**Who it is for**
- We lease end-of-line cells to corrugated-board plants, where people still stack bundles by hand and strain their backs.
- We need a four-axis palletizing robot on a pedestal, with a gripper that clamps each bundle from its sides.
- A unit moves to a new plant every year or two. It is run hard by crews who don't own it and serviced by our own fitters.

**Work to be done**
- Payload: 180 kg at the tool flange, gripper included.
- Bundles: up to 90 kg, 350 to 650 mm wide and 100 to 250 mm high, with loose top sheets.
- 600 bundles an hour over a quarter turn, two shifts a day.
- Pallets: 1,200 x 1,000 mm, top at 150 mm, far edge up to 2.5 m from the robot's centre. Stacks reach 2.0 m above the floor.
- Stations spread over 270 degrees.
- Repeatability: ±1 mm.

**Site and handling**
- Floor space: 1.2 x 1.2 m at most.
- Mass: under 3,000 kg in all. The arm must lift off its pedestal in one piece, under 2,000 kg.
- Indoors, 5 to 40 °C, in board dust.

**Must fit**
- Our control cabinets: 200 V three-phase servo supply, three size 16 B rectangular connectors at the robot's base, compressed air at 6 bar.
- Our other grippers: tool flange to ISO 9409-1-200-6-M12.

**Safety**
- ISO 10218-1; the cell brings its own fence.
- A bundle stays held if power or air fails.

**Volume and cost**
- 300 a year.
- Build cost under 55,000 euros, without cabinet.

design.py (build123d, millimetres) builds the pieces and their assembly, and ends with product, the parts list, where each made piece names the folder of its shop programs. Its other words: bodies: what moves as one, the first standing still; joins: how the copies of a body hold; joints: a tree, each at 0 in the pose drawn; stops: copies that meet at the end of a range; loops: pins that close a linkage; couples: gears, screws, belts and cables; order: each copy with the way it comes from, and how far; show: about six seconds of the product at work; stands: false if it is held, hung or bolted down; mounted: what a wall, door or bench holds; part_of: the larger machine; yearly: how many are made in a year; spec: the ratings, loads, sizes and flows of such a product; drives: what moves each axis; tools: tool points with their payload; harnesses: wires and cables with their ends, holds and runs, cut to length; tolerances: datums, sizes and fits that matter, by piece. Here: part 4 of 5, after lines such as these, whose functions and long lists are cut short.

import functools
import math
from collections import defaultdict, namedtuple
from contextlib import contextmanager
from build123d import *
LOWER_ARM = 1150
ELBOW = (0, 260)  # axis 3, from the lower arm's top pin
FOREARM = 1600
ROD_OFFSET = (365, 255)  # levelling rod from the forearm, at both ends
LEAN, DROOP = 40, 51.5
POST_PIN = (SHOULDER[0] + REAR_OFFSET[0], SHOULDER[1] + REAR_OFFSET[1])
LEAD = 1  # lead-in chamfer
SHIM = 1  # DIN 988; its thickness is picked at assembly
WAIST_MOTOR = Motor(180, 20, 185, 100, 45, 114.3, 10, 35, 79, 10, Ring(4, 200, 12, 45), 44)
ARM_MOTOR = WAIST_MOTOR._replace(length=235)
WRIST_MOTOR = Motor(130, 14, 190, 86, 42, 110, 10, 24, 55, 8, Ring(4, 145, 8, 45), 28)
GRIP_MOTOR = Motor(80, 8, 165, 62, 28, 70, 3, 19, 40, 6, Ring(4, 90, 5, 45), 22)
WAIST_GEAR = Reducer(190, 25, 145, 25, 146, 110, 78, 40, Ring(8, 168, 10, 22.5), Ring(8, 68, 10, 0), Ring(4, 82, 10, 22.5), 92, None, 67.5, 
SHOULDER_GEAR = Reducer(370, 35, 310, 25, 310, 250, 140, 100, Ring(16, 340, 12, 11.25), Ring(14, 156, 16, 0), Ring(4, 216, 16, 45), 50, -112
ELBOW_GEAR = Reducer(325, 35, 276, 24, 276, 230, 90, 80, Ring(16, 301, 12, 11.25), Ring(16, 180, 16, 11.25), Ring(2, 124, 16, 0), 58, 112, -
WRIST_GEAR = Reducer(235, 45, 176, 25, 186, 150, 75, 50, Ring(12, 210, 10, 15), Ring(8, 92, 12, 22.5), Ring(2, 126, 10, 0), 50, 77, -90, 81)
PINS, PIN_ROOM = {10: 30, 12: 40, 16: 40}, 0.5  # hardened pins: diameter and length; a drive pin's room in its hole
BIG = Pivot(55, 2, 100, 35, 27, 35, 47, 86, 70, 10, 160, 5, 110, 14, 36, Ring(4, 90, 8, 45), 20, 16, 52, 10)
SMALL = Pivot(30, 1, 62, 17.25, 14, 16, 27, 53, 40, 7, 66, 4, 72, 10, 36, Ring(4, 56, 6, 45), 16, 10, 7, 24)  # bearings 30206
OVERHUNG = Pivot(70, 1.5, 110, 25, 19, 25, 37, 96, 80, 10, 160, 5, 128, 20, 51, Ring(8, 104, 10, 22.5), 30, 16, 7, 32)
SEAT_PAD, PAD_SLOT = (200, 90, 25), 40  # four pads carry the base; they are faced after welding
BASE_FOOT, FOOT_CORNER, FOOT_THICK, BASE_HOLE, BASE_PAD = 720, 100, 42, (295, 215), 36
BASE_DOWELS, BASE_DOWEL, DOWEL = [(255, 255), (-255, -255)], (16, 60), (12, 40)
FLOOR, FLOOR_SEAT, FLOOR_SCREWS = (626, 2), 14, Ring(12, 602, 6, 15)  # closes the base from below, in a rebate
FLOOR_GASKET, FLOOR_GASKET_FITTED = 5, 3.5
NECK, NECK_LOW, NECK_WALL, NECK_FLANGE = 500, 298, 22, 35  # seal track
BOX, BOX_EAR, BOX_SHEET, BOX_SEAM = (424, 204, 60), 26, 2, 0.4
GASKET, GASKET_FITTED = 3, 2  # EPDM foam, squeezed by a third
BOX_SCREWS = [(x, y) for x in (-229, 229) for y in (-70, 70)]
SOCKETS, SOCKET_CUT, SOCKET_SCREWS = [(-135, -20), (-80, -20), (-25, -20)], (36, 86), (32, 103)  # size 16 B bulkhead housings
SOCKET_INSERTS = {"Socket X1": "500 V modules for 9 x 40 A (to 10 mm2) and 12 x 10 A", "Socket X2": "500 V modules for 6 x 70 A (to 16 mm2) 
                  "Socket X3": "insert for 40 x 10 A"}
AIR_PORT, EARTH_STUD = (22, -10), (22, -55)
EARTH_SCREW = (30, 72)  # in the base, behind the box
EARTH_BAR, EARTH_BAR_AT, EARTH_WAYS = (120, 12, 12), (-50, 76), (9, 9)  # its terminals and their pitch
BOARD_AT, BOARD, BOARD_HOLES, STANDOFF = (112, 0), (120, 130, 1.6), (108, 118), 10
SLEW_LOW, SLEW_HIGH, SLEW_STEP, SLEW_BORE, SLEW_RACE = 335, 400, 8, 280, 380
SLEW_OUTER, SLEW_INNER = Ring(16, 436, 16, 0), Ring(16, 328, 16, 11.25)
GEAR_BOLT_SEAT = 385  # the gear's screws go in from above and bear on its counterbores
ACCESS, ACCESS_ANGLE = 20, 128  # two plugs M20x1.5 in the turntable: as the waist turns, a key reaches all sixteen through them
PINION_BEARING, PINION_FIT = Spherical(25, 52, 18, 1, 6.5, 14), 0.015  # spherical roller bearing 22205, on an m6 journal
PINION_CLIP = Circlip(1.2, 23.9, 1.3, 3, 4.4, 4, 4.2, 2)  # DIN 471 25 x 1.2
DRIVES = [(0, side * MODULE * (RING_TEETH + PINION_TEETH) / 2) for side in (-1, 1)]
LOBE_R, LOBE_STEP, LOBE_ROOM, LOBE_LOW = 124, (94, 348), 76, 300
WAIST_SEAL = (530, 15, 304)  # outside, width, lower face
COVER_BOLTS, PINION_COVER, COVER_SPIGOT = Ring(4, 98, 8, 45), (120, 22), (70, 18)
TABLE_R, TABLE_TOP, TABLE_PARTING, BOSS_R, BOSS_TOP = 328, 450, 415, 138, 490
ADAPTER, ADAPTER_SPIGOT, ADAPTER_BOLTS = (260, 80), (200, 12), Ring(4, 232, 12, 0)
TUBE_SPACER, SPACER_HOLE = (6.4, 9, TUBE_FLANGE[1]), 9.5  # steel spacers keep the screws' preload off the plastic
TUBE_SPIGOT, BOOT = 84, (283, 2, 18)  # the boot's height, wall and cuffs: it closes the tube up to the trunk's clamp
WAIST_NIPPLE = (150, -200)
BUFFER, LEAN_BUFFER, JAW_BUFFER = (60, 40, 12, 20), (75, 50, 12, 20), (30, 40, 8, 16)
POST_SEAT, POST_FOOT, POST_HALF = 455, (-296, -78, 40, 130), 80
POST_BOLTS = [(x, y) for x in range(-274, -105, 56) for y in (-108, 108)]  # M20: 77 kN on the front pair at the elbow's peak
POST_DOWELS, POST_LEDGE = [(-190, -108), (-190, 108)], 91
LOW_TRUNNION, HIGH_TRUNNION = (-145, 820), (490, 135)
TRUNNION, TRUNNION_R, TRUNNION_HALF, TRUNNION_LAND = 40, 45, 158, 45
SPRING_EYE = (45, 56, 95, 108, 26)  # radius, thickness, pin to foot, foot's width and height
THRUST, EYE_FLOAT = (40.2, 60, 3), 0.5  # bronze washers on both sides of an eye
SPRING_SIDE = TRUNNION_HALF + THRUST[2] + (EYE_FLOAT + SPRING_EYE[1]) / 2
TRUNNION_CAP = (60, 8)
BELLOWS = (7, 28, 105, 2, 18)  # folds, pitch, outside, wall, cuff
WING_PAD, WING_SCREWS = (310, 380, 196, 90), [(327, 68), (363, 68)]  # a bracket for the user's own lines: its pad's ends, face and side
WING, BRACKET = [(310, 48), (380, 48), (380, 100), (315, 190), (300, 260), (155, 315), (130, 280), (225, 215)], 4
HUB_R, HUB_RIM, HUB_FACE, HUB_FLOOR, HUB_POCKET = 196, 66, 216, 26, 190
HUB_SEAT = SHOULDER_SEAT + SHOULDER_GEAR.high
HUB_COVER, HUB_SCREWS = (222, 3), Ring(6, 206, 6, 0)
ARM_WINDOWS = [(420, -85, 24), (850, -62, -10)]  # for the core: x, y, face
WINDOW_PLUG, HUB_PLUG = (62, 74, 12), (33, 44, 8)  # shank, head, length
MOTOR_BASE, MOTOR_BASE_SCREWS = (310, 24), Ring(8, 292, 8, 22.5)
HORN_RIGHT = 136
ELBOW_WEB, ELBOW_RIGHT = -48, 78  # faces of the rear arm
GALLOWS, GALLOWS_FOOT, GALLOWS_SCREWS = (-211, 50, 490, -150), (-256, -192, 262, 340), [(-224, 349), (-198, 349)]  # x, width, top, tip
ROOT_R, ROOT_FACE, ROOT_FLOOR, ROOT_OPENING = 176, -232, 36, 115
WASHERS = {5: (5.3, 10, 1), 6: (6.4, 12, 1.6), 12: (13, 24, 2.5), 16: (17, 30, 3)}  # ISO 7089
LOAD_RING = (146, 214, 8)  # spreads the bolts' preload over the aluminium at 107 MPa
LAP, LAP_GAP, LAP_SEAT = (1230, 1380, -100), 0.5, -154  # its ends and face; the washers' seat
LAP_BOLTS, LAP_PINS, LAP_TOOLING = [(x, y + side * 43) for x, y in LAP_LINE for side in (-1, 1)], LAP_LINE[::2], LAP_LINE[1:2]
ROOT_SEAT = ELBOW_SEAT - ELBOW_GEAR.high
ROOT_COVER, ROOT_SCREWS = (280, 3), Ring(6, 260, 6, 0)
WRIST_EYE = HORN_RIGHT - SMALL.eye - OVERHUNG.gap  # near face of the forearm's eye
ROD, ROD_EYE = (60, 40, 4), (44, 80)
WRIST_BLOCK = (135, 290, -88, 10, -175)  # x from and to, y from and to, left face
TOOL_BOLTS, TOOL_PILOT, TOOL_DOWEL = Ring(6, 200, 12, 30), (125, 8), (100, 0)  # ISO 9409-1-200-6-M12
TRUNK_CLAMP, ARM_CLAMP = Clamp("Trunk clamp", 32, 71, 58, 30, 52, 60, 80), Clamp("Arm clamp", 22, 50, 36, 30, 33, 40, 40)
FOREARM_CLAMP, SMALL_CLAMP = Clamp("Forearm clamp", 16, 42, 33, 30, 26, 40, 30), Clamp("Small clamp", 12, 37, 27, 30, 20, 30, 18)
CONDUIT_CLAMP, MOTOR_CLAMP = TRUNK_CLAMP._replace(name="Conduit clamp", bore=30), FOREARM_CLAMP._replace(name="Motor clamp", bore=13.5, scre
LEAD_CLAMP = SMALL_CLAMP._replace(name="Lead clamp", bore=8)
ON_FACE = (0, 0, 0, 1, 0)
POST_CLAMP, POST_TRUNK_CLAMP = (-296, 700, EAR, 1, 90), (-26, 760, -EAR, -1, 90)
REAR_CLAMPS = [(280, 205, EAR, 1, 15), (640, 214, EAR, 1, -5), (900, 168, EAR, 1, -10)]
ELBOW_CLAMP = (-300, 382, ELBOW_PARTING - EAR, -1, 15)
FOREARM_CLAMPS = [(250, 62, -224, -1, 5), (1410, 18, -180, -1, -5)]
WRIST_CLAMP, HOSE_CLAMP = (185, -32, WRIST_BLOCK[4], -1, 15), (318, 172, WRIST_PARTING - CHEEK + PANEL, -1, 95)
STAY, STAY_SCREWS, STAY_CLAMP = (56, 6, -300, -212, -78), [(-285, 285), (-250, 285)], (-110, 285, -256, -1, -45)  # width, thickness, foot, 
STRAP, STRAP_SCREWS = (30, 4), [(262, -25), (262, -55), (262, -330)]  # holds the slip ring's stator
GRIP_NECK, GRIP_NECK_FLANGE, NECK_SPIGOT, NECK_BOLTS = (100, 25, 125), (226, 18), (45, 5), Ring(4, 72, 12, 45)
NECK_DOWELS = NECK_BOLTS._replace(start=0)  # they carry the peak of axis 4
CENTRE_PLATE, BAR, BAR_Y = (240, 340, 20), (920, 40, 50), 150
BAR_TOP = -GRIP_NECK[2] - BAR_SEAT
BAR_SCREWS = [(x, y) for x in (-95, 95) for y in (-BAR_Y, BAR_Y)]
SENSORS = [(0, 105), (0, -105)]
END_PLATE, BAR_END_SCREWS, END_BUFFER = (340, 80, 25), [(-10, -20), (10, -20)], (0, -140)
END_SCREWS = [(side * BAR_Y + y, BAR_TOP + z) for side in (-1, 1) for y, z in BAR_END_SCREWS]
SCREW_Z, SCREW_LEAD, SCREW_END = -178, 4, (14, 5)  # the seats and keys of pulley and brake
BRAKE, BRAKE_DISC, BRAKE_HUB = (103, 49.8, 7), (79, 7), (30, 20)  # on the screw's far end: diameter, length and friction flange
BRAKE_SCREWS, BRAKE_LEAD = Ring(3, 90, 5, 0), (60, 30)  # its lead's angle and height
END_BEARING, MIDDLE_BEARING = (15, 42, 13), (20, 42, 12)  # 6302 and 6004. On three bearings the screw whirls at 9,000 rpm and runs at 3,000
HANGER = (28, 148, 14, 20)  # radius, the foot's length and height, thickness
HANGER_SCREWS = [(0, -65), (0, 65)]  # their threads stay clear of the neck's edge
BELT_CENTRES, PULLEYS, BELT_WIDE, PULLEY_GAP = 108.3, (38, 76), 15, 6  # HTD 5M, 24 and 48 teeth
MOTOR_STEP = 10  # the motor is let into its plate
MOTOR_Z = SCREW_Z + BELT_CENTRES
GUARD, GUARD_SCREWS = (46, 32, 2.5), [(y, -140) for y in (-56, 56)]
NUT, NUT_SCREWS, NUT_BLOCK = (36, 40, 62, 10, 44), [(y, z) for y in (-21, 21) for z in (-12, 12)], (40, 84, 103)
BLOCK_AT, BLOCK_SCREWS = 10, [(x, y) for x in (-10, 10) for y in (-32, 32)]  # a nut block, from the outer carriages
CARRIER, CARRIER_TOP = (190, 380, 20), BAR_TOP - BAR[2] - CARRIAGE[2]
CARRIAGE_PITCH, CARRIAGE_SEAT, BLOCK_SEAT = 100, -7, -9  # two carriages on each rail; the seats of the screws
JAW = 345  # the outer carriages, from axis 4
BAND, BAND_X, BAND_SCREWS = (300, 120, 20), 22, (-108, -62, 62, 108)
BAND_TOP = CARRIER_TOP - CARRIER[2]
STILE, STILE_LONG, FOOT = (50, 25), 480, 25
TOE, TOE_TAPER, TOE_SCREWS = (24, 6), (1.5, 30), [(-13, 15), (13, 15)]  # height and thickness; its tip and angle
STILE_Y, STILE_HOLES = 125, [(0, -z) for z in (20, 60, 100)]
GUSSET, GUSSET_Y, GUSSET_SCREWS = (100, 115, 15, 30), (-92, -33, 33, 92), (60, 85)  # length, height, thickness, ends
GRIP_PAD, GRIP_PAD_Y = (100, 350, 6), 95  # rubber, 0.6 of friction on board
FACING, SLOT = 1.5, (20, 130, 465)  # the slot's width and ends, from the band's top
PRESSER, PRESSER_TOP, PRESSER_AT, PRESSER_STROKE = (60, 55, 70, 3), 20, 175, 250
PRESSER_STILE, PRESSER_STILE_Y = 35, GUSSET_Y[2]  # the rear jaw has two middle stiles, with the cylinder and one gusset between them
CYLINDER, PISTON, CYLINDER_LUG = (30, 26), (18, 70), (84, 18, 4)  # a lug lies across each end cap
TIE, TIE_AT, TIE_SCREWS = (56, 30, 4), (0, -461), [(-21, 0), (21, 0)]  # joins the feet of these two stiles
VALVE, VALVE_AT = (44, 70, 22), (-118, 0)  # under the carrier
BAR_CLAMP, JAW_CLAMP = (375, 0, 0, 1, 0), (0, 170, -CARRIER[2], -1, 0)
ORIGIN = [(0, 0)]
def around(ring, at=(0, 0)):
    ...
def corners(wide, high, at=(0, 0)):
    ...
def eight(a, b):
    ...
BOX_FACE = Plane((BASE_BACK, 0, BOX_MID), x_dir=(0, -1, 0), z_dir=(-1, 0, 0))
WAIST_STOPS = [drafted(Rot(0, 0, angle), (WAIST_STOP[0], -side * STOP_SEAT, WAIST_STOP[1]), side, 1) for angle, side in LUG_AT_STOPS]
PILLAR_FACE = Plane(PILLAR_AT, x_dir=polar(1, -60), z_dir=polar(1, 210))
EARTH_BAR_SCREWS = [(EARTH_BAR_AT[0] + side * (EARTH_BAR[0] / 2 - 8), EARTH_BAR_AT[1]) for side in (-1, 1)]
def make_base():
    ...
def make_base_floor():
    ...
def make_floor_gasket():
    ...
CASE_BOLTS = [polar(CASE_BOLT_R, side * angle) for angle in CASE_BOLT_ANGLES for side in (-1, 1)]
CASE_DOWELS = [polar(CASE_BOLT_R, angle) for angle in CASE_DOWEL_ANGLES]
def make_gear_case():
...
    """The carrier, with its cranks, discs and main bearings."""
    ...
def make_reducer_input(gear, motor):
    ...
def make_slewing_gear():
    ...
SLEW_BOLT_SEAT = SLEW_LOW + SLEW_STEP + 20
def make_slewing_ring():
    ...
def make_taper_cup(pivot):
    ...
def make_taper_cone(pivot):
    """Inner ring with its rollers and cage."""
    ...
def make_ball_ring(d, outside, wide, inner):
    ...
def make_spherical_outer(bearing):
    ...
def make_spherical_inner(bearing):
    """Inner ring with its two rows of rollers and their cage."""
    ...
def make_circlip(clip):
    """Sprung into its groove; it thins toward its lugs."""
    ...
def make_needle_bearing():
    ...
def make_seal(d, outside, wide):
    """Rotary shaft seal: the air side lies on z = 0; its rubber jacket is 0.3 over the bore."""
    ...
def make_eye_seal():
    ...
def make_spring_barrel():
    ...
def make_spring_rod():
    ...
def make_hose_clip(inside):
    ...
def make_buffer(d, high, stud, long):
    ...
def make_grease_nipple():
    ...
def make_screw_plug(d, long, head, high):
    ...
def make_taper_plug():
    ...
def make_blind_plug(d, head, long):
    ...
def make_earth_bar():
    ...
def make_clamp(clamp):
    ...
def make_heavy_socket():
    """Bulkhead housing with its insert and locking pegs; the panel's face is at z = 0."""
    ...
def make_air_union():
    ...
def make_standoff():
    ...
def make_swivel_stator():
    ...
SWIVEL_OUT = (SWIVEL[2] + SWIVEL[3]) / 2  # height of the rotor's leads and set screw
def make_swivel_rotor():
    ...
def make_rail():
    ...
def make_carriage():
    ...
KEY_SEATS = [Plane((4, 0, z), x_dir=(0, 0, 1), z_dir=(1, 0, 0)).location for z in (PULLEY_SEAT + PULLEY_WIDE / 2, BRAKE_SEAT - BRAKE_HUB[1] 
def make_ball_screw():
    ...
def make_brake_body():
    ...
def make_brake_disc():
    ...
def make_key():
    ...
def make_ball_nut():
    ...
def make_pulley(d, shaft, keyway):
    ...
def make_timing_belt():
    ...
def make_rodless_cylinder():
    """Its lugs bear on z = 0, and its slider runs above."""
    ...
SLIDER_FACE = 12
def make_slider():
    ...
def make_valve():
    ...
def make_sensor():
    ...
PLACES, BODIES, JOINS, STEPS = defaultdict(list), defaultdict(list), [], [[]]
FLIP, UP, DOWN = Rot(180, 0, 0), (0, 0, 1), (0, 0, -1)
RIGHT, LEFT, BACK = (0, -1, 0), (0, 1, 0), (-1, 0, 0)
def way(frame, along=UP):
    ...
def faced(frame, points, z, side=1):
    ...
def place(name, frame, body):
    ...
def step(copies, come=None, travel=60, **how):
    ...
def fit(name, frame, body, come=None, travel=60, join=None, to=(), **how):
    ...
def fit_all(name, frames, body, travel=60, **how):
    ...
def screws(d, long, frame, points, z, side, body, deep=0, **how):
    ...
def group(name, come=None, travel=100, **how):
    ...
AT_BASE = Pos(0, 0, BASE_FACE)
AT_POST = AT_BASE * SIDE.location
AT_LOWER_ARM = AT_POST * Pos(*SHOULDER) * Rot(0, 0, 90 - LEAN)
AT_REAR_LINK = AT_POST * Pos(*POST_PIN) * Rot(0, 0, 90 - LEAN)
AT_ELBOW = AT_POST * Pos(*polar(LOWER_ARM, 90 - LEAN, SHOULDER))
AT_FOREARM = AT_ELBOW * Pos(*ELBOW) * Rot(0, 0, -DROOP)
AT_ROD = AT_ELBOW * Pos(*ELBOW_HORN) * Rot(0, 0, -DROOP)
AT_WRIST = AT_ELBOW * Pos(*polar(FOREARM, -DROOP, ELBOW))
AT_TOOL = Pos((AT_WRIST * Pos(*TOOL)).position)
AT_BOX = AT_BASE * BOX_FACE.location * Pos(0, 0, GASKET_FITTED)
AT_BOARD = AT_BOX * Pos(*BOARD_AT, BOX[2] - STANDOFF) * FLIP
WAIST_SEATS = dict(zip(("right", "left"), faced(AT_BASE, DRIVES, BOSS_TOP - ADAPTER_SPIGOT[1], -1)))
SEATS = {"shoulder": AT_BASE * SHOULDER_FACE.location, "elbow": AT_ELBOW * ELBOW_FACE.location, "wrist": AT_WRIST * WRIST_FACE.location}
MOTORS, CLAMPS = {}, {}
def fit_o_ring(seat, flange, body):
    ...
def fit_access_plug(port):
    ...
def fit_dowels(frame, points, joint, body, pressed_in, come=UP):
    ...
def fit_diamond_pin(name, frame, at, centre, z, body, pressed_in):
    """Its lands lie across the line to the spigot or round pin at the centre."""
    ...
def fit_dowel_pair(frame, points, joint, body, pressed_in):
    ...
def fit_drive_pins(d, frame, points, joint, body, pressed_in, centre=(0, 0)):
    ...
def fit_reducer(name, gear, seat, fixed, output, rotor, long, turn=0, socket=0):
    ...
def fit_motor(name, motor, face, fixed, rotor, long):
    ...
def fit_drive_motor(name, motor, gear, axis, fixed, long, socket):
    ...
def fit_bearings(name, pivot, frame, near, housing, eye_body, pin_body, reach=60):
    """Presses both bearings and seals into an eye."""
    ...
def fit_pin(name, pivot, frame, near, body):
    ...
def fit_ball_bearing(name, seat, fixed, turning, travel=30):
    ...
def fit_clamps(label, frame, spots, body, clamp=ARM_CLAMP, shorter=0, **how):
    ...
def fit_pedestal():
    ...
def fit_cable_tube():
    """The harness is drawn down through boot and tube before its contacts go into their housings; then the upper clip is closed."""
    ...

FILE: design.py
def fit_waist():
    table = "turntable"
    with group("waist", UP):
        fit("Base", AT_BASE, "base")
        for stop in WAIST_STOPS:
            fit_all("Buffer", [AT_BASE * stop.location], "base", 30)
        with group("gear case", UP, 180):  # it waits on blocks until the turntable is on
            case = fit("Gear case", AT_BASE, table)
            fit("Waist seal", AT_BASE * Pos(0, 0, WAIST_SEAL[2]), table, DOWN, 120, "press", [case])
            fit_dowel_pair(AT_BASE, CASE_DOWELS, SLEW_HIGH, table, case)
        step([place("Slewing ring", AT_BASE, table), place("Slewing gear", AT_BASE, "base")], UP, 100)
        screws(16, 80, AT_BASE, around(SLEW_OUTER), GEAR_BOLT_SEAT, 1, "base", 30)
        with group("turntable", UP):  # the rear post's dowels are pressed in on the bench, with an anvil under the plate
            fit_dowel_pair(AT_BASE, POST_DOWELS, POST_SEAT, table, fit("Turntable", AT_BASE, table))
        screws(16, 60, AT_BASE, around(SLEW_INNER), SLEW_BOLT_SEAT, -1, table, SLEW_BOLT_SEAT)
        screws(12, 70, AT_BASE, CASE_BOLTS, CASE_BOLT_SEAT, 1, table)  # the joint, above the grease, has liquid gasket
        for port in faced(AT_BASE, ACCESS_HOLES, CASE_BOLT_SEAT):
            fit_access_plug(port)
        fit_cable_tube()
        fit_all("Grease nipple", faced(AT_BASE, [WAIST_NIPPLE], TABLE_TOP), table)
        fit_all("Shoulder buffer", [AT_BASE * LEAN_SEAT.location], table)
        with group("rear post", UP):
            post = fit("Rear post", AT_POST, table)
            fit_bearings("Link", BIG, AT_POST * Pos(*POST_PIN), POST_HALF, post, table, "rear link")
            fit("Trunnion", AT_POST * Pos(*LOW_TRUNNION), table, RIGHT, 400, "press", [post])
        screws(20, 80, AT_BASE, POST_BOLTS, POST_SEAT + POST_FOOT[2], 1, table)
        for cover, (_, y), side in zip(faced(AT_BASE, DRIVES, LOBE_LOW), DRIVES, WAIST_SEATS):
            with group(f"{side} pinion cover", path=[[0, 0, -40], [0, y, -40]]):
                fit("Pinion cover", cover, table)
                fit_o_ring(COVER_SPIGOT[0], cover, table)
                fit_access_plug(cover * Pos(0, 0, -PINION_COVER[1]) * FLIP)
            screws(8, 40, cover, around(COVER_BOLTS), -PINION_COVER[1], -1, table)
        floor = AT_BASE * Pos(0, 0, FLOOR_SEAT - FLOOR_GASKET_FITTED)
        fit("Floor gasket", floor, "base", DOWN)
        fit("Base floor", floor * FLIP, "base", DOWN)
        screws(6, 16, floor, around(FLOOR_SCREWS), -FLOOR[1], -1, "base")
    screws(20, 70, AT_BASE, eight(*BASE_HOLE), FOOT_THICK, 1, "base")

def fit_waist_drives():
    gear, table = WAIST_GEAR, "turntable"
    for side, seat in WAIST_SEATS.items():
        outward = 90 if side == "right" else -90
        adapter = seat * FLIP * Pos(0, 0, ADAPTER_SPIGOT[1])
        with group(f"{side} waist gear", UP, 220):
            fit("Motor adapter", adapter, table)
            fit_o_ring(ADAPTER_SPIGOT[0], adapter * FLIP, table)
            fit_all("Grease nipple", [adapter * PORT_FACE.location], table, 20)
            fit_reducer("Waist", gear, seat, table, f"{side} pinion", f"{side} waist rotor", 35, socket=outward)
            pinion = fit("Waist pinion", seat * Pos(0, 0, gear.high), f"{side} pinion", DOWN)
            screws(10, 75, seat, around(gear.output_bolts), gear.high + PINION_END - 12, 1, f"{side} pinion", 12)
            fit_all("Taper plug", [seat * Pos(0, 0, gear.high + PINION_TIP)], f"{side} pinion", 20)
            _, inner = fit_ball_bearing("Pinion", seat * Pos(0, 0, gear.high + PINION_SHOULDER), table, f"{side} pinion")
            JOINS.append([inner, pinion, "press"])
            fit("Pinion circlip", seat * Pos(0, 0, gear.high + PINION_GROOVE[1] - PINION_CLIP.thick), f"{side} pinion", DOWN, 20, "snap", [pinion])
        screws(12, 80, adapter, around(ADAPTER_BOLTS), ADAPTER[1] - 20, 1, table, 20)
        fit_motor("Waist", WAIST_MOTOR, seat * Pos(0, 0, -gear.wall) * Rot(0, 0, outward), table, f"{side} waist rotor", 45)


def fit_arm():
    along = way(AT_LOWER_ARM, (1, 0, 0))
    fit_reducer("Shoulder", SHOULDER_GEAR, SEATS["shoulder"], "turntable", "lower arm", "shoulder rotor", 45, 90 - LEAN, 180)
    with group("lower arm", RIGHT, 240):
        arm = fit("Lower arm", AT_LOWER_ARM, "lower arm")
        fit_all("Shoulder buffer", [AT_LOWER_ARM * LUG_SEAT.location], "lower arm", 30)
        for window in ARM_WINDOWS:
            fit("Window plug", AT_LOWER_ARM * Pos(window) * FLIP, "lower arm", LEFT, 30, "press", [arm])
    screws(16, 55, AT_LOWER_ARM, around(SHOULDER_GEAR.output_bolts), HUB_SEAT + HUB_FLOOR, 1, "lower arm", 25)
    cover = fit("Hub cover", AT_LOWER_ARM * Pos(0, 0, HUB_FACE), "lower arm", RIGHT)
    screws(6, 16, AT_LOWER_ARM, around(HUB_SCREWS), HUB_FACE + HUB_COVER[1], 1, "lower arm")
    fit("Hub plug", AT_LOWER_ARM * Pos(0, 0, HUB_FACE + HUB_COVER[1]), "lower arm", RIGHT, 30, "press", [cover])
    fit_drive_motor("Arm", ARM_MOTOR, SHOULDER_GEAR, "shoulder", "turntable", 35, 180)
    with group("rear link", along, 200):
        link = fit("Rear link", AT_REAR_LINK, "rear link")
        fit("Trunnion", AT_REAR_LINK * Pos(*HIGH_TRUNNION), "rear link", RIGHT, 400, "press", [link])
    fit_pin("Link", BIG, AT_REAR_LINK, POST_HALF, "rear link")
    with group("elbow", UP, 200):
        housing = fit("Elbow housing", AT_ELBOW, "elbow")
        for (at, pivot, near), body in zip(ELBOW_EYES, ("lower arm", "rear link", "rod")):
            fit_bearings("Link" if pivot is BIG else "Rod", pivot, AT_ELBOW * Pos(*at), near, housing, "elbow", body)
        fit("Elbow bracket", AT_ELBOW * Pos(0, 0, ELBOW_RIGHT), "elbow", RIGHT)
        screws(6, 16, AT_ELBOW, GALLOWS_SCREWS, ELBOW_RIGHT + BRACKET, 1, "elbow")
        for stop in ELBOW_STOPS:
            fit_all("Buffer", [AT_ELBOW * stop.location], "elbow", 30)
        fit_reducer("Elbow", ELBOW_GEAR, SEATS["elbow"], "elbow", "forearm", "elbow rotor", 45, DROOP, -90)
        with group("motor base", RIGHT, 140):
            seat = AT_ELBOW * Pos(*ELBOW, MOTOR_BASE_SEAT)
            fit("Motor base", seat, "elbow")
            fit_o_ring(ELBOW_GEAR.pilot, seat * FLIP, "elbow")
        screws(8, 40, AT_ELBOW, around(MOTOR_BASE_SCREWS, ELBOW), MOTOR_BASE_SEAT + MOTOR_BASE[1], 1, "elbow", 90)
        fit_drive_motor("Arm", ARM_MOTOR, ELBOW_GEAR, "elbow", "elbow", 40, -90)
    fit_pin("Link", BIG, AT_LOWER_ARM * Pos(LOWER_ARM, 0), ELBOW_EYES[0][2], "lower arm")
    fit_pin("Link", BIG, AT_REAR_LINK * Pos(LOWER_ARM, 0), ELBOW_EYES[1][2], "rear link")


def fit_forearm():
    with group("forearm", LEFT, 150):
        arm = fit("Forearm", AT_FOREARM, "forearm")
        fit_drive_pins(16, AT_FOREARM, LAP_PINS, LAP[2], "forearm", arm, LAP_PINS[1])
        tip = fit("Forearm tip", AT_FOREARM, "forearm", RIGHT, 160)
        fit_all("Lap washer", faced(AT_FOREARM, LAP_BOLTS, LAP_SEAT, -1), "forearm")
        screws(16, 90, AT_FOREARM, LAP_BOLTS, LAP_SEAT - WASHERS[16][2], -1, "forearm", 30)  # tightened to 70 kN; the wrist's peak loads add 30
        fit_bearings("Wrist", OVERHUNG, AT_FOREARM * Pos(FOREARM, 0), WRIST_EYE, tip, "forearm", "wrist", 130)
    bolts, floor = around(ELBOW_GEAR.output_bolts), ROOT_SEAT - ROOT_FLOOR
    fit_all("Load ring", faced(AT_FOREARM, ORIGIN, floor, -1), "forearm", 160)
    screws(16, 70, AT_FOREARM, bolts, floor - LOAD_RING[2], -1, "forearm", 150)
    cover = fit("Root cover", AT_FOREARM * Pos(0, 0, ROOT_FACE) * FLIP, "forearm", LEFT)
    screws(6, 16, AT_FOREARM, around(ROOT_SCREWS), ROOT_FACE - ROOT_COVER[1], -1, "forearm")
    fit("Hub plug", AT_FOREARM * Pos(0, 0, ROOT_FACE - ROOT_COVER[1]) * FLIP, "forearm", LEFT, 30, "press", [cover])
    fit("Cable stay", AT_ELBOW, "elbow", LEFT)
    screws(8, 20, AT_ELBOW, STAY_SCREWS, ELBOW_WEB - STAY[1], -1, "elbow")
    with group("wrist", way(AT_FOREARM, (1, 0, 0)), 200):
        housing = fit("Wrist housing", AT_WRIST, "wrist")
        fit_bearings("Rod", SMALL, AT_WRIST * Pos(*ROD_OFFSET), HORN_RIGHT, housing, "wrist", "rod")
        fit_reducer("Wrist", WRIST_GEAR, SEATS["wrist"], "wrist", "flange", "wrist rotor", 55, socket=180)
        fit("Tool flange", AT_TOOL, "flange", DOWN)
        screws(12, 45, AT_TOOL, around(WRIST_GEAR.output_bolts), FLANGE_BOLT_SEAT, -1, "flange", 25)
        fit_drive_motor("Wrist", WRIST_MOTOR, WRIST_GEAR, "wrist", "wrist", 30, 180)
    fit_pin("Wrist", OVERHUNG, AT_WRIST, WRIST_EYE, "wrist")
    with group("levelling rod", RIGHT):  # welded on the two pins of a jig, which stand the forearm's length apart
        side = AT_ROD * Pos(0, 0, HORN_RIGHT)
        tube = fit("Rod tube", side * Pos(ROD_EYE[1], 0, SMALL.gap + ROD[1] / 2), "rod")
        for eye in (side, side * Pos(FOREARM, 0) * Rot(0, 0, 180)):
            fit("Rod eye", eye, "rod", way(eye, (-1, 0, 0)), 30, "weld", [tube])
    fit_pin("Rod", SMALL, AT_ROD, HORN_RIGHT, "rod")
    fit_pin("Rod", SMALL, AT_ROD * Pos(FOREARM, 0), HORN_RIGHT, "rod")


SPRING_FOOT, SPRING_HEAD = (AT_POST * Pos(*LOW_TRUNNION)).position, (AT_REAR_LINK * Pos(*HIGH_TRUNNION)).position
SPRING_SIDES = {"right": Vector(RIGHT), "left": Vector(LEFT)}


def fit_gas_springs():
    """A spring goes on empty, is charged through its valve once its caps are tight, and is vented before it comes off."""
    for side, out in SPRING_SIDES.items():
        low, high = (Plane(a + out * SPRING_SIDE, x_dir=b - a, z_dir=out).location for a, b in ((SPRING_FOOT, SPRING_HEAD), (SPRING_HEAD, SPRING_FOOT)))
        rod, barrel = (eye * Pos(SPRING_EYE[2], 0) * Rot(0, 90, 0) for eye in (low, high))
        trunnions, reach = ((low, "turntable"), (high, "rear link")), SPRING_SIDE - TRUNNION_HALF
        for eye, body in trunnions:
            fit("Thrust washer", eye * Pos(0, 0, -reach), body, tuple(out), 80)
        with group(f"{side} gas spring", tuple(out), 80):
            end, _ = step([place("Gas spring rod", rod, f"{side} spring rod"), place("Gas spring barrel", barrel, f"{side} spring barrel")])
            boot = fit("Bellows", rod, f"{side} spring rod", way(rod, DOWN), 290, "press", [end])
            fit("Hose clip", rod * Rot(0, 0, 180), f"{side} spring rod", way(rod, DOWN), 60, "clamp", [boot])
            for eye, body in ((low, f"{side} spring rod"), (high, f"{side} spring barrel")):
                copy = fit("Spring eye", eye, body, way(eye, (-1, 0, 0)))
                fit("Needle bearing", eye * Pos(0, 0, NEEDLE_FLOOR), body, tuple(out), 60, "press", [copy])
                for face in (eye, eye * FLIP):
                    fit("Eye seal", face * Pos(0, 0, SPRING_EYE[1] / 2 - LEAD) * FLIP, body, way(face), 20, "press", [copy])
                fit_all("Grease nipple", [eye * EYE_NIPPLE.location], body, 20)
        for eye, body in trunnions:
            cap = eye * Pos(0, 0, reach)
            fit("Thrust washer", cap * Pos(0, 0, -THRUST[2]), body, tuple(out), 20)
            fit("Trunnion cap", cap, body, tuple(out), 20)
            screws(12, 30, cap, ORIGIN, TRUNNION_CAP[1], 1, body)


JAWS = {"front jaw": AT_TOOL, "rear jaw": AT_TOOL * Rot(0, 0, 180)}
OUTWARD, INWARD = Plane.YZ.location, Plane.YZ.location * Rot(0, 180, 0)
AT_SCREW = AT_TOOL * Pos(0, 0, SCREW_Z) * OUTWARD
AT_GRIP_MOTOR = AT_TOOL * Pos(BAR[0] / 2 + MOTOR_STEP, 0, MOTOR_Z) * OUTWARD
BAND_FACE = Pos(JAW + BAND_X - BAND[2] / 2, 0, BAND_TOP)
AT_VALVE = JAWS["rear jaw"] * Pos(JAW, 0, BAND_TOP) * FLIP
AT_CYLINDER = JAWS["rear jaw"] * BAND_FACE * INWARD * Pos(0, 0, STILE[1] + FACING)
AT_SLIDER = AT_CYLINDER * Pos(0, -PRESSER_AT)
AT_BRAKE = JAWS["rear jaw"] * Pos(BAR[0] / 2 + END_PLATE[2], 0, SCREW_Z) * OUTWARD
OVER = Rot(0, 180, 0)


def fit_jaw(jaw, frame):
    band, stiles, carrier = frame * BAND_FACE * INWARD, frame * BAND_FACE * OUTWARD, frame * Pos(JAW, 0, CARRIER_TOP)
    presses, inward, inside = jaw == "rear jaw", way(band), band * Pos(0, 0, STILE[1])
    middle, gussets = ((-PRESSER_STILE_Y, PRESSER_STILE_Y), (GUSSET_Y[0], GUSSET_Y[-1])) if presses else ((0,), GUSSET_Y)
    gusset = {y: band * Pos(y - GUSSET[2] / 2, 0) * Rot(0, -90, 0) for y in (0, *gussets)}
    if presses:
        with group(f"{jaw} carrier", DOWN):  # the middle gusset goes on first: its screws end up under the ball screw
            fit("Jaw carrier", carrier, jaw)
            fit("Jaw gusset", gusset[0], jaw, DOWN)
            screws(8, 35, carrier, gusset_screws([0]), 0, 1, jaw)
    else:
        fit("Jaw carrier", carrier, jaw, DOWN)
    screws(5, 12, carrier, CARRIAGE_SCREWS, CARRIAGE_SEAT, -1, jaw, 13)
    screws(8, 25, carrier, BLOCK_HOLES, BLOCK_SEAT, -1, jaw, 11)
    with group(f"{jaw} band", DOWN):
        fit("Jaw band", band, jaw)
        step([place("Jaw gusset", gusset[y], jaw) for y in gussets], inward)
        screws(8, 35, band, band_screws(gussets), -BAND[2], -1, jaw)
    screws(8, 35, carrier, jaw_screws(gussets), 0, 1, jaw)
    if presses:
        screws(8, 35, band, band_screws([0]), -BAND[2], -1, jaw)
    with group(f"{jaw} panel", DOWN, 130):
        bars = fit_all("Outer stile", faced(stiles, [(-STILE_Y, 0), (STILE_Y, 0)], 0), jaw)
        if presses:
            bars += step([place("Presser stile", face * Pos(PRESSER_STILE_Y, 0), jaw) for face in (inside, stiles)], inward)
            sheets = [fit("Pad facing", face, jaw, inward, 30, "glue", bars[k::2]) for k, face in enumerate((inside, inside * Pos(0, 0, FACING) * OVER))]
        else:
            bars.append(fit("Middle stile", stiles, jaw, inward))
            sheets = 2 * [fit("Facing", inside, jaw, inward, 30, "glue", bars)]
        fit("Slotted facing" if presses else "Facing", stiles, jaw, way(stiles), 30, "glue", bars)  # bonded
        for side, sheet in zip((1, -1), sheets):
            fit("Grip pad", inside * Pos(side * GRIP_PAD_Y, -(STILE_LONG + BAND[1]) / 2, FACING), jaw, inward, 30, "glue", [sheet])
    screws(8, 40, band, band_screws((-STILE_Y, *middle, STILE_Y)), -BAND[2], -1, jaw)
    for toe in faced(inside, [(side * STILE_Y, -STILE_LONG - FOOT) for side in (-1, 1)], 0):
        fit("Toe", toe, jaw, inward)
        fit_all("Toe screw", faced(toe, TOE_SCREWS, TOE[1]), jaw, 30)
    if presses:
        fit_all("Tie plate", faced(stiles, [TIE_AT], FACING), jaw)
        fit_all("Presser screw", faced(stiles, TIE_HOLES, FACING + TIE[2]), jaw, 30)
        step([place("Presser cylinder", AT_CYLINDER, jaw), place("Presser slider", AT_SLIDER, "presser")], inward)
        fit_all("Presser screw", faced(AT_CYLINDER, LUG_SCREWS, CYLINDER_LUG[2]), jaw, 30)
        foot = AT_SLIDER * Pos(0, 0, SLIDER_FACE)
        fit("Presser foot", foot, "presser", inward)
        screws(5, 12, foot, PRESSER_SCREWS, PRESSER[3], 1, "presser")
        fit("Valve", AT_VALVE, jaw, DOWN)
        screws(4, 30, AT_VALVE, VALVE_SCREWS, VALVE[2], 1, jaw)


def fit_gripper():
    hand, plate, ahead = "flange", AT_TOOL * Pos(0, 0, -GRIP_NECK[2]), way(AT_SCREW)
    fit_diamond_pin("Diamond pin 12", AT_TOOL * FLIP, TOOL_DOWEL, (0, 0), -PINS[12] / 2 - 5, hand, "Tool flange-1")
    with group("neck", DOWN, 60):
        neck = fit("Gripper neck", AT_TOOL, hand)
        fit_dowels(plate, around(NECK_DOWELS), DOWEL[1] / 2 - CENTRE_PLATE[2] + 0.5, hand, neck, DOWN)
    screws(12, 40, AT_TOOL, around(TOOL_BOLTS), -GRIP_NECK_FLANGE[1], -1, hand)
    step([place("Slip ring stator", AT_TOOL, "wrist"), place("Slip ring rotor", AT_TOOL, hand)], DOWN, 120)
    fit("Set screw", AT_TOOL * Plane((0, -GRIP_NECK[0] / 2 - 20, SWIVEL_OUT), z_dir=RIGHT).location, hand, RIGHT, 30)
    fit("Torque strap", AT_WRIST * Pos(0, 0, WRIST_BLOCK[4] - STRAP[1]), "wrist", LEFT)
    screws(6, 16, AT_WRIST, STRAP_SCREWS, WRIST_BLOCK[4] - STRAP[1], -1, "wrist")
    with group("gripper", DOWN):
        fit("Centre plate", plate, hand)
        fit_all("Bundle sensor", faced(plate, SENSORS, 0), hand)
        for stop in INNER_STOPS:
            fit_all("Jaw buffer", [plate * stop.location], hand)
        bars = faced(AT_TOOL, [(0, -BAR_Y), (0, BAR_Y)], BAR_TOP)
        step([place("Side bar", bar * Rot(0, 0, turn), hand) for bar, turn in zip(bars, (180, 0))], DOWN)
        screws(8, 30, plate, BAR_SCREWS, 0, 1, hand)
        for bar, turn in zip(bars, (180, 0)):
            rail = bar * Pos(0, 0, -BAR[2]) * FLIP
            fit("Rail", rail, hand, DOWN)
            screws(5, 20, rail, RAIL_SCREWS, 9, 1, hand, 10)
            for jaw, side in zip(JAWS, (1, -1)):
                for at in (JAW - CARRIAGE_PITCH, JAW):
                    fit("Carriage", rail * Pos(side * at, 0) * Rot(0, 0, turn), jaw, (side, 0, 0), 280)
        with group("ball screw", DOWN):
            blocks = {jaw: frame * Pos(JAW + BLOCK_AT - NUT_BLOCK[0] / 2, 0, SCREW_Z) * INWARD for jaw, frame in JAWS.items()}
            shaft = fit("Ball screw", AT_SCREW, "grip screw")
            _, inner = fit_ball_bearing("Middle", AT_SCREW * Pos(0, 0, -MIDDLE_BEARING[2] / 2), hand, "grip screw", 550)
            JOINS.append([inner, shaft, "press"])
            fit("Screw hanger", AT_SCREW * Pos(0, 0, HANGER[3] / 2), hand, ahead, 550)
            for jaw, frame in blocks.items():
                fit("Ball nut", frame, jaw, way(frame, DOWN), 210)  # run on from its transfer sleeve
                fit("Nut block", frame, jaw, way(frame, DOWN), 200)
                screws(5, 20, frame, NUT_SCREWS, NUT[3], 1, jaw)
            fit("End shim", AT_SCREW * Pos(0, 0, -BAR[0] / 2), "grip screw", way(AT_SCREW, DOWN), 20)
        screws(6, 25, plate, HANGER_SCREWS, -CENTRE_PLATE[2] - HANGER[2], -1, hand, 50)
        for name, frame in zip(("Motor plate", "End plate"), JAWS.values()):
            end = frame * Pos(BAR[0] / 2, 0) * INWARD
            with group(name.lower(), way(end, DOWN)):
                housing = fit(name, end, hand)
                outer, inner = fit_ball_bearing("Screw", end * Pos(0, SCREW_Z, -END_BEARING[2]), hand, "grip screw")
                JOINS.extend([[outer, housing, "press"], [inner, shaft, "press"]])
                fit_all("Jaw buffer", [end * Pos(*END_BUFFER)], hand)
            screws(8, 40, end, END_SCREWS, -END_PLATE[2], -1, hand)
        for jaw, frame in JAWS.items():
            fit_jaw(jaw, frame)
        fit_all("Key", [AT_SCREW * at for at in KEY_SEATS], "grip screw", 20)
        _, disc = step([place("Screw brake", AT_BRAKE, hand), place("Screw brake disc", AT_BRAKE * Rot(0, 0, 180), "grip screw")], way(AT_BRAKE))
        JOINS.append([disc, shaft, "press"])  # its keyed hub goes on warm, as the pulleys do
        screws(5, 60, AT_BRAKE, around(BRAKE_SCREWS), BRAKE[1], 1, hand)
        fit_motor("Grip", GRIP_MOTOR, AT_GRIP_MOTOR, hand, "grip rotor", 30)
        for name, z in (("Motor washer", END_PLATE[2]), ("Motor nut", END_PLATE[2] + WASHERS[5][2])):
            fit_all(name, faced(AT_GRIP_MOTOR, around(GRIP_MOTOR.bolts), z - MOTOR_STEP), hand, 20)
        outside = AT_TOOL * Pos(BAR[0] / 2 + END_PLATE[2], 0) * OUTWARD
        # Both pulleys are keyed. Warmed to 100 C they grow by more than their 0.02 of interference, and go on without force through the bearings
        fit("Screw pulley", outside * Pos(0, SCREW_Z, PULLEY_GAP), "grip screw", ahead, 40, "press", [shaft])
        fit("Pulley", outside * Pos(0, MOTOR_Z, PULLEY_GAP), "grip rotor", ahead, 40, "press", ["Grip rotor-1"])
        # The belt is endless: it goes over the pulleys with the motor slid down
        fit("Timing belt", outside * Pos(0, 0, PULLEY_GAP + 2.5), hand, in_place="wound")
        fit("Belt guard", outside, hand, ahead)
        screws(5, 12, outside, GUARD_SCREWS, 4, 1, hand, 30)
    fit_all("Neck washer", faced(plate, around(NECK_BOLTS), -CENTRE_PLATE[2], -1), hand)
    screws(12, 45, plate, around(NECK_BOLTS), -CENTRE_PLATE[2] - WASHERS[12][2], -1, hand)


def fit_gripper_clamps():
    for label, turn, clamp in (("near", 180, SMALL_CLAMP), ("far", 0, LEAD_CLAMP)):
        fit_clamps(label, AT_TOOL * Rot(0, 0, turn) * Pos(0, BAR_Y, BAR_TOP), [BAR_CLAMP], "flange", clamp)
    fit_clamps("jaw", JAWS["rear jaw"] * Pos(JAW, 0, CARRIER_TOP), [JAW_CLAMP], "rear jaw", SMALL_CLAMP)


def fit_arm_clamps():
    """Their halves close round the harness once it is laid, from the wrist down to the base."""
    fit_clamps("hose", AT_WRIST, [HOSE_CLAMP], "wrist", CONDUIT_CLAMP)
    fit_clamps("wrist", AT_WRIST, [WRIST_CLAMP], "wrist", FOREARM_CLAMP)
    fit_clamps("forearm", AT_FOREARM, FOREARM_CLAMPS, "forearm", FOREARM_CLAMP)
    fit_clamps("stay", AT_ELBOW, [STAY_CLAMP], "elbow", FOREARM_CLAMP, 5)
    fit_clamps("elbow", AT_ELBOW, [ELBOW_CLAMP], "elbow")
    fit_clamps("rear", AT_REAR_LINK, REAR_CLAMPS, "rear link")
    wing = AT_REAR_LINK * WING_FACE.location * Pos(0, 0, -BRACKET)
    fit("Link bracket", wing, "rear link", way(wing, DOWN))
    screws(8, 20, wing, WING_SCREWS, 0, -1, "rear link")
    fit_clamps("post", AT_POST, [POST_CLAMP], "turntable")
    for side, flank in (("right", 1), ("left", -1)):
        fit_clamps(side, MOTORS[f"{side} waist rotor"][1] * MOTOR_FLANKS[flank].location, [ON_FACE], "turntable", MOTOR_CLAMP)
    fit_clamps("trunk", AT_POST, [POST_TRUNK_CLAMP], "turntable", TRUNK_CLAMP, path=[[0, 140, 0], [-500, 140, -120]])  # from behind, under the spring
    fit_clamps("base", AT_BASE * PILLAR_FACE.location, [ON_FACE], "base", TRUNK_CLAMP)


def fit_connector_box():
    front, back = BOX[2], BOX[2] - BOX_SHEET
    fit("Box gasket", AT_BOX * Pos(0, 0, -GASKET_FITTED), "base", way(AT_BOX))
    fit("Earth bar", AT_BASE * BOX_FACE.location, "base", way(AT_BOX))  # on bare iron
    screws(6, 25, AT_BASE * BOX_FACE.location, EARTH_BAR_SCREWS, EARTH_BAR[2], 1, "base")
    fit_arm_clamps()
    earth = screws(8, 16, AT_BOX, [EARTH_SCREW], -GASKET_FITTED, 1, "base")
    with group("connector box", way(AT_BOX)):
        box = fit("Connector box", AT_BOX, "base")
        posts = step([place("Standoff", at, "base") for at in faced(AT_BOX, corners(*BOARD_HOLES, BOARD_AT), front, -1)], way(AT_BOX))
        JOINS.extend([post, box, "press"] for post in posts)
        for name, at in zip(SOCKET_INSERTS, faced(AT_BOX, SOCKETS, front)):
            fit_all(name, [at], "base")
        screws(4, 8, AT_BOX, [at for socket in SOCKETS for at in corners(*SOCKET_SCREWS, socket)], back, -1, "base", 50)
        fit_all("Air union", faced(AT_BOX, [AIR_PORT], front), "base")
        fit_all("Union nut", faced(AT_BOX, [AIR_PORT], back, -1), "base", 70)
        earth += screws(8, 20, AT_BOX, [EARTH_STUD], back, -1, "base", 50)
        fit_all("Earth nut", faced(AT_BOX, [EARTH_STUD], front), "base")
        fit("Encoder board", AT_BOARD, "base", way(AT_BOARD))
        screws(3, 6, AT_BOARD, corners(*BOARD_HOLES), BOARD[2], 1, "base", 50)
    screws(6, 16, AT_BOX, BOX_SCREWS, BOX_SHEET, 1, "base", 50)
    return earth


fit_pedestal()
fit_waist()
fit_arm()
fit_forearm()
fit_gas_springs()

fit_waist_drives()
fit_gripper()
fit_gripper_clamps()
EARTH_SCREWS = fit_connector_box()


def copies(name, piece):
    return [at * piece for at in PLACES[name]]


if __name__ == "__main__":
    assembly = Compound(children=[
        *copies("Plinth beam", make_plinth_beam()),  # Plinth beam
        *copies("Foot plate", make_foot_plate()),  # Foot plate
        *copies("Column", make_column()),  # Column
        *copies("Narrow rib", make_narrow_rib()),  # Narrow rib
        *copies("Wide rib", make_wide_rib()),  # Wide rib
        *copies("Top plate", make_top_plate()),  # Top plate
        *copies("Seat pad", make_seat_pad()),  # Seat pad
        *copies("Anchor", make_anchor()),  # Anchor
        *copies("Base dowel", make_dowel(*BASE_DOWEL)),  # Base dowel
        *copies("Base diamond pin", make_diamond_pin(*BASE_DOWEL, SEAT_PAD[2] - LEAD)),  # Base diamond pin
        *copies("Turntable", make_turntable()),  # Turntable
        *copies("Cable tube", make_cable_tube()),  # Cable tube
        *copies("Tube spacer", make_washer(*TUBE_SPACER)),  # Tube spacer
        *copies("Tube washer", make_washer(*WASHERS[6])),  # Tube washer
        *copies("Cable boot", make_cable_boot()),  # Cable boot
        *copies("Boot clip", make_hose_clip(TRUNK_CLAMP.bore + 2 * BOOT[1])),  # Boot clip
        *copies("Grease nipple", make_grease_nipple()),  # Grease nipple
        *copies("Buffer", make_buffer(*BUFFER)),  # Buffer
        *copies("Shoulder buffer", make_buffer(*LEAN_BUFFER)),  # Shoulder buffer
        *copies("Dowel", make_dowel(*DOWEL)),  # Dowel
        *copies("Drive pin 10", make_dowel(10, PINS[10])),  # Drive pin 10
        *copies("Drive pin 16", make_dowel(16, PINS[16])),  # Drive pin 16
        *copies("Diamond pin 10", make_diamond_pin(10, PINS[10], PINS[10] / 2 - LEAD)),  # Diamond pin 10
        *copies("Diamond pin 12", make_diamond_pin(12, PINS[12], PINS[12] / 2 - LEAD)),  # Diamond pin 12
        *copies("Diamond pin 16", make_diamond_pin(16, PINS[16], PINS[16] / 2 - LEAD)),  # Diamond pin 16
        *copies("Rear post", make_rear_post()),  # Rear post
        *copies("Link bearing cup", make_taper_cup(BIG)),  # Link bearing cup
        *copies("Link bearing cone", make_taper_cone(BIG)),  # Link bearing cone
        *copies("Link seal", make_seal(BIG.track, BIG.seat, BIG.seal)),  # Link seal
        *copies("Trunnion", make_trunnion()),  # Trunnion
        *copies("Arm clamp", make_clamp(ARM_CLAMP)),  # Arm clamp
        *copies("Trunk clamp", make_clamp(TRUNK_CLAMP)),  # Trunk clamp
        *copies("Conduit clamp", make_clamp(CONDUIT_CLAMP)),  # Conduit clamp
        *copies("Motor clamp", make_clamp(MOTOR_CLAMP)),  # Motor clamp
        *copies("Lead clamp", make_clamp(LEAD_CLAMP)),  # Lead clamp
        *copies("Slewing ring", make_slewing_ring()),  # Slewing ring
        *copies("Slewing gear", make_slewing_gear()),  # Slewing gear
        *copies("Gear case", make_gear_case()),  # Gear case
        *copies("Waist seal", make_seal(NECK, *WAIST_SEAL[:2])),  # Waist seal
        *copies("Pinion cover", make_pinion_cover()),  # Pinion cover
        *copies("O-ring 65x3", make_o_ring(65)),  # O-ring 65x3
        *copies("Plug ring", make_washer(10.2, 14, 1)),  # Plug ring
        *copies("Drain plug", make_screw_plug(10, 8, 14, 3)),  # Drain plug
        *copies("Access ring", make_washer(ACCESS + 0.2, 24, 1.5)),  # Access ring
        *copies("Access plug", make_screw_plug(ACCESS, 14, 25, 4)),  # Access plug
        *copies("Base", make_base()),  # Base
        *copies("Floor gasket", make_floor_gasket()),  # Floor gasket
        *copies("Base floor", make_base_floor()),  # Base floor
        *copies("Shoulder reducer case", make_reducer_case(SHOULDER_GEAR)),  # Shoulder reducer case
        *copies("Shoulder reducer output", make_reducer_output(SHOULDER_GEAR, ARM_MOTOR)),  # Shoulder reducer output
        *copies("Shoulder reducer input", make_reducer_input(SHOULDER_GEAR, ARM_MOTOR)),  # Shoulder reducer input
        *copies("O-ring 305x3", make_o_ring(305)),  # O-ring 305x3
        *copies("Lower arm", make_lower_arm()),  # Lower arm
        *copies("Hub cover", make_hub_cover()),  # Hub cover
        *copies("Hub plug", make_blind_plug(*HUB_PLUG)),  # Hub plug
        *copies("Window plug", make_blind_plug(*WINDOW_PLUG)),  # Window plug
        *copies("Arm motor", make_motor(ARM_MOTOR)),  # Arm motor
        *copies("Arm rotor", make_rotor(ARM_MOTOR)),  # Arm rotor
        *copies("O-ring 109x3", make_o_ring(109)),  # O-ring 109x3
        *copies("Rear link", make_rear_link()),  # Rear link
        *copies("Link bracket", make_link_bracket()),  # Link bracket
        *copies("Link pin", make_link_pin()),  # Link pin
        *copies("Link sleeve", make_link_sleeve()),  # Link sleeve
        *copies("Link shim", make_washer(28, 39.9, SHIM)),  # Link shim
        *copies("Link pin cap", make_link_pin_cap()),  # Link pin cap
        *copies("Elbow housing", make_elbow_housing()),  # Elbow housing
        *copies("Elbow bracket", make_elbow_bracket()),  # Elbow bracket
        *copies("Rod bearing cup", make_taper_cup(SMALL)),  # Rod bearing cup
        *copies("Rod bearing cone", make_taper_cone(SMALL)),  # Rod bearing cone
        *copies("Rod seal", make_seal(SMALL.track, SMALL.seat, SMALL.seal)),  # Rod seal
        *copies("Elbow reducer case", make_reducer_case(ELBOW_GEAR)),  # Elbow reducer case
        *copies("Elbow reducer output", make_reducer_output(ELBOW_GEAR, ARM_MOTOR)),  # Elbow reducer output
        *copies("Elbow reducer input", make_reducer_input(ELBOW_GEAR, ARM_MOTOR)),  # Elbow reducer input
        *copies("O-ring 271x3", make_o_ring(271)),  # O-ring 271x3
        *copies("Motor base", make_motor_base()),  # Motor base
        *copies("Forearm", make_forearm()),  # Forearm
        *copies("Forearm tip", make_forearm_tip()),  # Forearm tip
        *copies("Forearm clamp", make_clamp(FOREARM_CLAMP)),  # Forearm clamp
        *copies("Lap washer", make_washer(*WASHERS[16])),  # Lap washer
        *copies("Load ring", make_load_ring()),  # Load ring
        *copies("Root cover", make_root_cover()),  # Root cover
        *copies("Cable stay", make_cable_stay()),  # Cable stay
        *copies("Wrist housing", make_wrist_housing()),  # Wrist housing
        *copies("Wrist bearing cup", make_taper_cup(OVERHUNG)),  # Wrist bearing cup
        *copies("Wrist bearing cone", make_taper_cone(OVERHUNG)),  # Wrist bearing cone
        *copies("Wrist seal", make_seal(OVERHUNG.track, OVERHUNG.seat, OVERHUNG.seal)),  # Wrist seal
        *copies("Wrist pin", make_wrist_pin()),  # Wrist pin
        *copies("Wrist shim", make_washer(56, 70, SHIM)),  # Wrist shim
        *copies("Wrist pin cap", make_wrist_pin_cap()),  # Wrist pin cap
        *copies("Wrist reducer case", make_reducer_case(WRIST_GEAR)),  # Wrist reducer case
        *copies("Wrist reducer output", make_reducer_output(WRIST_GEAR, WRIST_MOTOR)),  # Wrist reducer output
        *copies("Wrist reducer input", make_reducer_input(WRIST_GEAR, WRIST_MOTOR)),  # Wrist reducer input
        *copies("O-ring 171x3", make_o_ring(171)),  # O-ring 171x3
        *copies("Tool flange", make_tool_flange()),  # Tool flange
        *copies("Wrist motor", make_motor(WRIST_MOTOR)),  # Wrist motor
        *copies("Wrist rotor", make_rotor(WRIST_MOTOR)),  # Wrist rotor
        *copies("O-ring 105x3", make_o_ring(105)),  # O-ring 105x3
        *copies("Rod tube", make_rod_tube()),  # Rod tube
        *copies("Rod eye", make_rod_eye()),  # Rod eye
        *copies("Rod pin", make_rod_pin()),  # Rod pin
        *copies("Rod shim", make_washer(22, 30, SHIM)),  # Rod shim
        *copies("Rod pin cap", make_rod_pin_cap()),  # Rod pin cap
        *copies("Gas spring rod", make_spring_rod()),  # Gas spring rod
        *copies("Gas spring barrel", make_spring_barrel()),  # Gas spring barrel
        *copies("Bellows", make_bellows()),  # Bellows
        *copies("Hose clip", make_hose_clip(bellows_line(BELLOWS[3])[0][0])),  # Hose clip
        *copies("Spring eye", make_spring_eye()),  # Spring eye
        *copies("Needle bearing", make_needle_bearing()),  # Needle bearing
        *copies("Eye seal", make_eye_seal()),  # Eye seal
        *copies("Thrust washer", make_washer(*THRUST)),  # Thrust washer
        *copies("Trunnion cap", make_trunnion_cap()),  # Trunnion cap
        *copies("Motor adapter", make_motor_adapter()),  # Motor adapter
        *copies("Taper plug", make_taper_plug()),  # Taper plug
        *copies("O-ring 140x3", make_o_ring(140)),  # O-ring 140x3
        *copies("O-ring 195x3", make_o_ring(195)),  # O-ring 195x3
        *copies("Waist reducer case", make_reducer_case(WAIST_GEAR)),  # Waist reducer case
        *copies("Waist reducer output", make_reducer_output(WAIST_GEAR, WAIST_MOTOR)),  # Waist reducer output
        *copies("Waist reducer input", make_reducer_input(WAIST_GEAR, WAIST_MOTOR)),  # Waist reducer input
        *copies("Waist pinion", make_waist_pinion()),  # Waist pinion
        *copies("Pinion bearing outer", make_spherical_outer(PINION_BEARING)),  # Pinion bearing outer
        *copies("Pinion bearing inner", make_spherical_inner(PINION_BEARING)),  # Pinion bearing inner
        *copies("Pinion circlip", make_circlip(PINION_CLIP)),  # Pinion circlip
        *copies("Waist motor", make_motor(WAIST_MOTOR)),  # Waist motor
        *copies("Waist rotor", make_rotor(WAIST_MOTOR)),  # Waist rotor
        *copies("Gripper neck", make_gripper_neck()),  # Gripper neck
        *copies("Slip ring stator", make_swivel_stator()),  # Slip ring stator
        *copies("Slip ring rotor", make_swivel_rotor()),  # Slip ring rotor
        *copies("Set screw", make_set_screw()),  # Set screw
        *copies("Torque strap", make_torque_strap()),  # Torque strap
        *copies("Centre plate", make_centre_plate()),  # Centre plate
        *copies("Neck washer", make_washer(*WASHERS[12])),  # Neck washer
        *copies("Bundle sensor", make_sensor()),  # Bundle sensor
        *copies("Jaw buffer", make_buffer(*JAW_BUFFER)),  # Jaw buffer
        *copies("Side bar", make_side_bar()),  # Side bar
        *copies("Rail", make_rail()),  # Rail
        *copies("Carriage", make_carriage()),  # Carriage
        *copies("Small clamp", make_clamp(SMALL_CLAMP)),  # Small clamp
        *copies("Ball screw", make_ball_screw()),  # Ball screw
        *copies("Middle bearing outer", make_ball_ring(*MIDDLE_BEARING, False)),  # Middle bearing outer
        *copies("Middle bearing inner", make_ball_ring(*MIDDLE_BEARING, True)),  # Middle bearing inner
        *copies("Screw hanger", make_screw_hanger()),  # Screw hanger
        *copies("Ball nut", make_ball_nut()),  # Ball nut
        *copies("Nut block", make_nut_block()),  # Nut block
        *copies("End shim", make_washer(15.1, 21, SHIM)),  # End shim
        *copies("Motor plate", make_motor_plate()),  # Motor plate
        *copies("Screw bearing outer", make_ball_ring(*END_BEARING, False)),  # Screw bearing outer
        *copies("Screw bearing inner", make_ball_ring(*END_BEARING, True)),  # Screw bearing inner
        *copies("End plate", make_end_plate()),  # End plate
        *copies("Jaw carrier", make_jaw_carrier()),  # Jaw carrier
        *copies("Jaw band", make_jaw_band()),  # Jaw band
        *copies("Jaw gusset", make_jaw_gusset()),  # Jaw gusset
        *copies("Outer stile", make_outer_stile()),  # Outer stile
        *copies("Middle stile", make_middle_stile()),  # Middle stile
        *copies("Facing", make_facing()),  # Facing
        *copies("Grip pad", make_grip_pad()),  # Grip pad
        *copies("Toe", make_toe()),  # Toe
        *copies("Toe screw", make_flat_screw()),  # Toe screw
        *copies("Presser stile", make_presser_stile()),  # Presser stile
        *copies("Pad facing", make_pad_facing()),  # Pad facing
        *copies("Tie plate", make_tie_plate()),  # Tie plate
        *copies("Presser screw", make_flat_screw()),  # Presser screw
        *copies("Presser cylinder", make_rodless_cylinder()),  # Presser cylinder
        *copies("Presser slider", make_slider()),  # Presser slider
        *copies("Slotted facing", make_slotted_facing()),  # Slotted facing
        *copies("Presser foot", make_presser_foot()),  # Presser foot
        *copies("Valve", make_valve()),  # Valve
        *copies("Key", make_key()),  # Key
        *copies("Screw brake", make_brake_body()),  # Screw brake
        *copies("Screw brake disc", make_brake_disc()),  # Screw brake disc
        *copies("Grip motor", make_motor(GRIP_MOTOR)),  # Grip motor
        *copies("Grip rotor", make_rotor(GRIP_MOTOR)),  # Grip rotor
        *copies("Motor washer", make_washer(*WASHERS[5])),  # Motor washer
        *copies("Motor nut", make_nut(5, 8, 4.7)),  # Motor nut
        *copies("Pulley", make_pulley(PULLEYS[0], GRIP_MOTOR.shaft, GRIP_MOTOR.key)),  # Pulley
        *copies("Screw pulley", make_pulley(PULLEYS[1], *SCREW_END)),  # Screw pulley
        *copies("Timing belt", make_timing_belt()),  # Timing belt
        *copies("Belt guard", make_belt_guard()),  # Belt guard
        *copies("Box gasket", make_box_gasket()),  # Box gasket
        *copies("Earth bar", make_earth_bar()),  # Earth bar
        *copies("Connector box", make_connector_box()),  # Connector box
        *copies("Standoff", make_standoff()),  # Standoff
        *copies("Socket X1", make_heavy_socket()),  # Socket X1
        *copies("Socket X2", make_heavy_socket()),  # Socket X2
        *copies("Socket X3", make_heavy_socket()),  # Socket X3
        *copies("Air union", make_air_union()),  # Air union
        *copies("Union nut", make_nut(14, 19, 5)),  # Union nut
        *copies("Earth nut", make_nut(8, 13, 6.8)),  # Earth nut
        *copies("Encoder board", make_encoder_board()),  # Encoder board
        *copies("Screw M3x6", make_screw(3, 6)),  # Screw M3x6
        *copies("Screw M4x8", make_screw(4, 8)),  # Screw M4x8
        *copies("Screw M4x30", make_screw(4, 30)),  # Screw M4x30
        *copies("Screw M5x12", make_screw(5, 12)),  # Screw M5x12
        *copies("Screw M5x20", make_screw(5, 20)),  # Screw M5x20
        *copies("Screw M5x30", make_screw(5, 30)),  # Screw M5x30
        *copies("Screw M5x60", make_screw(5, 60)),  # Screw M5x60
        *copies("Screw M6x16", make_screw(6, 16)),  # Screw M6x16
        *copies("Screw M6x25", make_screw(6, 25)),  # Screw M6x25
        *copies("Screw M6x30", make_screw(6, 30)),  # Screw M6x30
        *copies("Screw M6x35", make_screw(6, 35)),  # Screw M6x35
        *copies("Screw M6x40", make_screw(6, 40)),  # Screw M6x40
        *copies("Screw M6x60", make_screw(6, 60)),  # Screw M6x60
        *copies("Screw M8x16", make_screw(8, 16)),  # Screw M8x16
        *copies("Screw M8x20", make_screw(8, 20)),  # Screw M8x20
        *copies("Screw M8x25", make_screw(8, 25)),  # Screw M8x25
        *copies("Screw M8x30", make_screw(8, 30)),  # Screw M8x30
        *copies("Screw M8x35", make_screw(8, 35)),  # Screw M8x35
        *copies("Screw M8x40", make_screw(8, 40)),  # Screw M8x40
        *copies("Screw M10x25", make_screw(10, 25)),  # Screw M10x25
        *copies("Screw M10x30", make_screw(10, 30)),  # Screw M10x30
        *copies("Screw M10x35", make_screw(10, 35)),  # Screw M10x35
        *copies("Screw M10x55", make_screw(10, 55)),  # Screw M10x55
        *copies("Screw M10x75", make_screw(10, 75)),  # Screw M10x75
        *copies("Screw M12x30", make_screw(12, 30)),  # Screw M12x30
        *copies("Screw M12x35", make_screw(12, 35)),  # Screw M12x35
        *copies("Screw M12x40", make_screw(12, 40)),  # Screw M12x40
        *copies("Screw M12x45", make_screw(12, 45)),  # Screw M12x45
        *copies("Screw M12x70", make_screw(12, 70)),  # Screw M12x70
        *copies("Screw M12x80", make_screw(12, 80)),  # Screw M12x80
        *copies("Screw M16x40", make_screw(16, 40)),  # Screw M16x40
        *copies("Screw M16x55", make_screw(16, 55)),  # Screw M16x55
        *copies("Screw M16x60", make_screw(16, 60)),  # Screw M16x60
        *copies("Screw M16x70", make_screw(16, 70)),  # Screw M16x70
        *copies("Screw M16x80", make_screw(16, 80)),  # Screw M16x80
        *copies("Screw M16x90", make_screw(16, 90)),  # Screw M16x90
        *copies("Screw M20x70", make_screw(20, 70)),  # Screw M20x70
        *copies("Screw M20x80", make_screw(20, 80)),  # Screw M20x80
    ])

# ---- Pieces
WHITE, DARK, BLACK = "#dcd9cc paint", "#3a3836 paint", "black paint"
IRON, ALLOY, STEEL, BAR_ALLOY = "ductile iron", "aluminium A356", "mild steel S235", "aluminium 6061-T6"
MADE = {
    (STEEL, DARK): ["Plinth beam", "Foot plate"],
    (STEEL, WHITE): ["Column", "Wide rib", "Narrow rib", "Top plate", "Seat pad", "Hub cover", "Root cover", "Rod tube", "Rod eye", "Cable stay",
                     "Link bracket", "Elbow bracket", "Torque strap"],
    (IRON, WHITE): ["Base", "Gear case", "Turntable", "Rear post", "Lower arm", "Rear link", "Elbow housing", "Spring eye"],
    (ALLOY, WHITE): ["Forearm", "Forearm tip", "Wrist housing"],  # the foundry delivers them in temper T6
    ("wear steel 450 HB", "blackened steel"): ["Load ring"],
    ("steel DC01", WHITE): ["Connector box", "Base floor"],
    ("steel C45", WHITE): ["Pinion cover", "Trunnion cap"],
    ("steel C45", "blackened steel"): ["Tool flange"],  # paint would spoil the rim's fit
    ("alloy steel 42CrMo4", WHITE): ["Link pin", "Wrist pin", "Link pin cap", "Wrist pin cap", "Rod pin", "Rod pin cap"],
    ("alloy steel 42CrMo4", "blackened steel"): ["Link sleeve"],
    ("alloy steel 42CrMo4", "steel"): ["Waist pinion"],
    ("hardened shaft steel", "steel"): ["Trunnion"],
    (BAR_ALLOY, BLACK): ["Motor adapter", "Motor base", "Gripper neck"],
    (BAR_ALLOY, "aluminium"): ["Centre plate", "Side bar", "End plate", "Motor plate", "Jaw carrier", "Nut block", "Jaw band", "Outer stile", "Middle stile",
                               "Presser stile", "Jaw gusset", "Screw hanger"],
    ("acetal (POM)", "black plastic"): ["Cable tube"],
    ("stainless steel 304", "stainless steel"): ["Facing", "Slotted facing", "Pad facing", "Presser foot", "Toe", "Tie plate"],
    ("PA12", "black plastic"): ["Belt guard"],
    ("rubber CR", "black rubber"): ["Bellows", "Cable boot"],
    ("rubber NR", "black rubber"): ["Grip pad"],
    ("foam", "black rubber"): ["Box gasket", "Floor gasket"],
    ("FR4", "green plastic"): ["Encoder board"],
}
PIECES = {name: {"folder": name.lower().replace(" ", "_"), "material": material, "finish": finish}
          for (material, finish), names in MADE.items() for name in names}
PIECES |= {name: {"bought": f"ISO4762 {name.split()[1]}"} for name in PLACES if name.startswith("Screw M")}
PIECES |= {name: {"bought": f"ORING {name.split()[1]}", "material": "rubber NBR"} for name in PLACES if name.startswith("O-ring")}
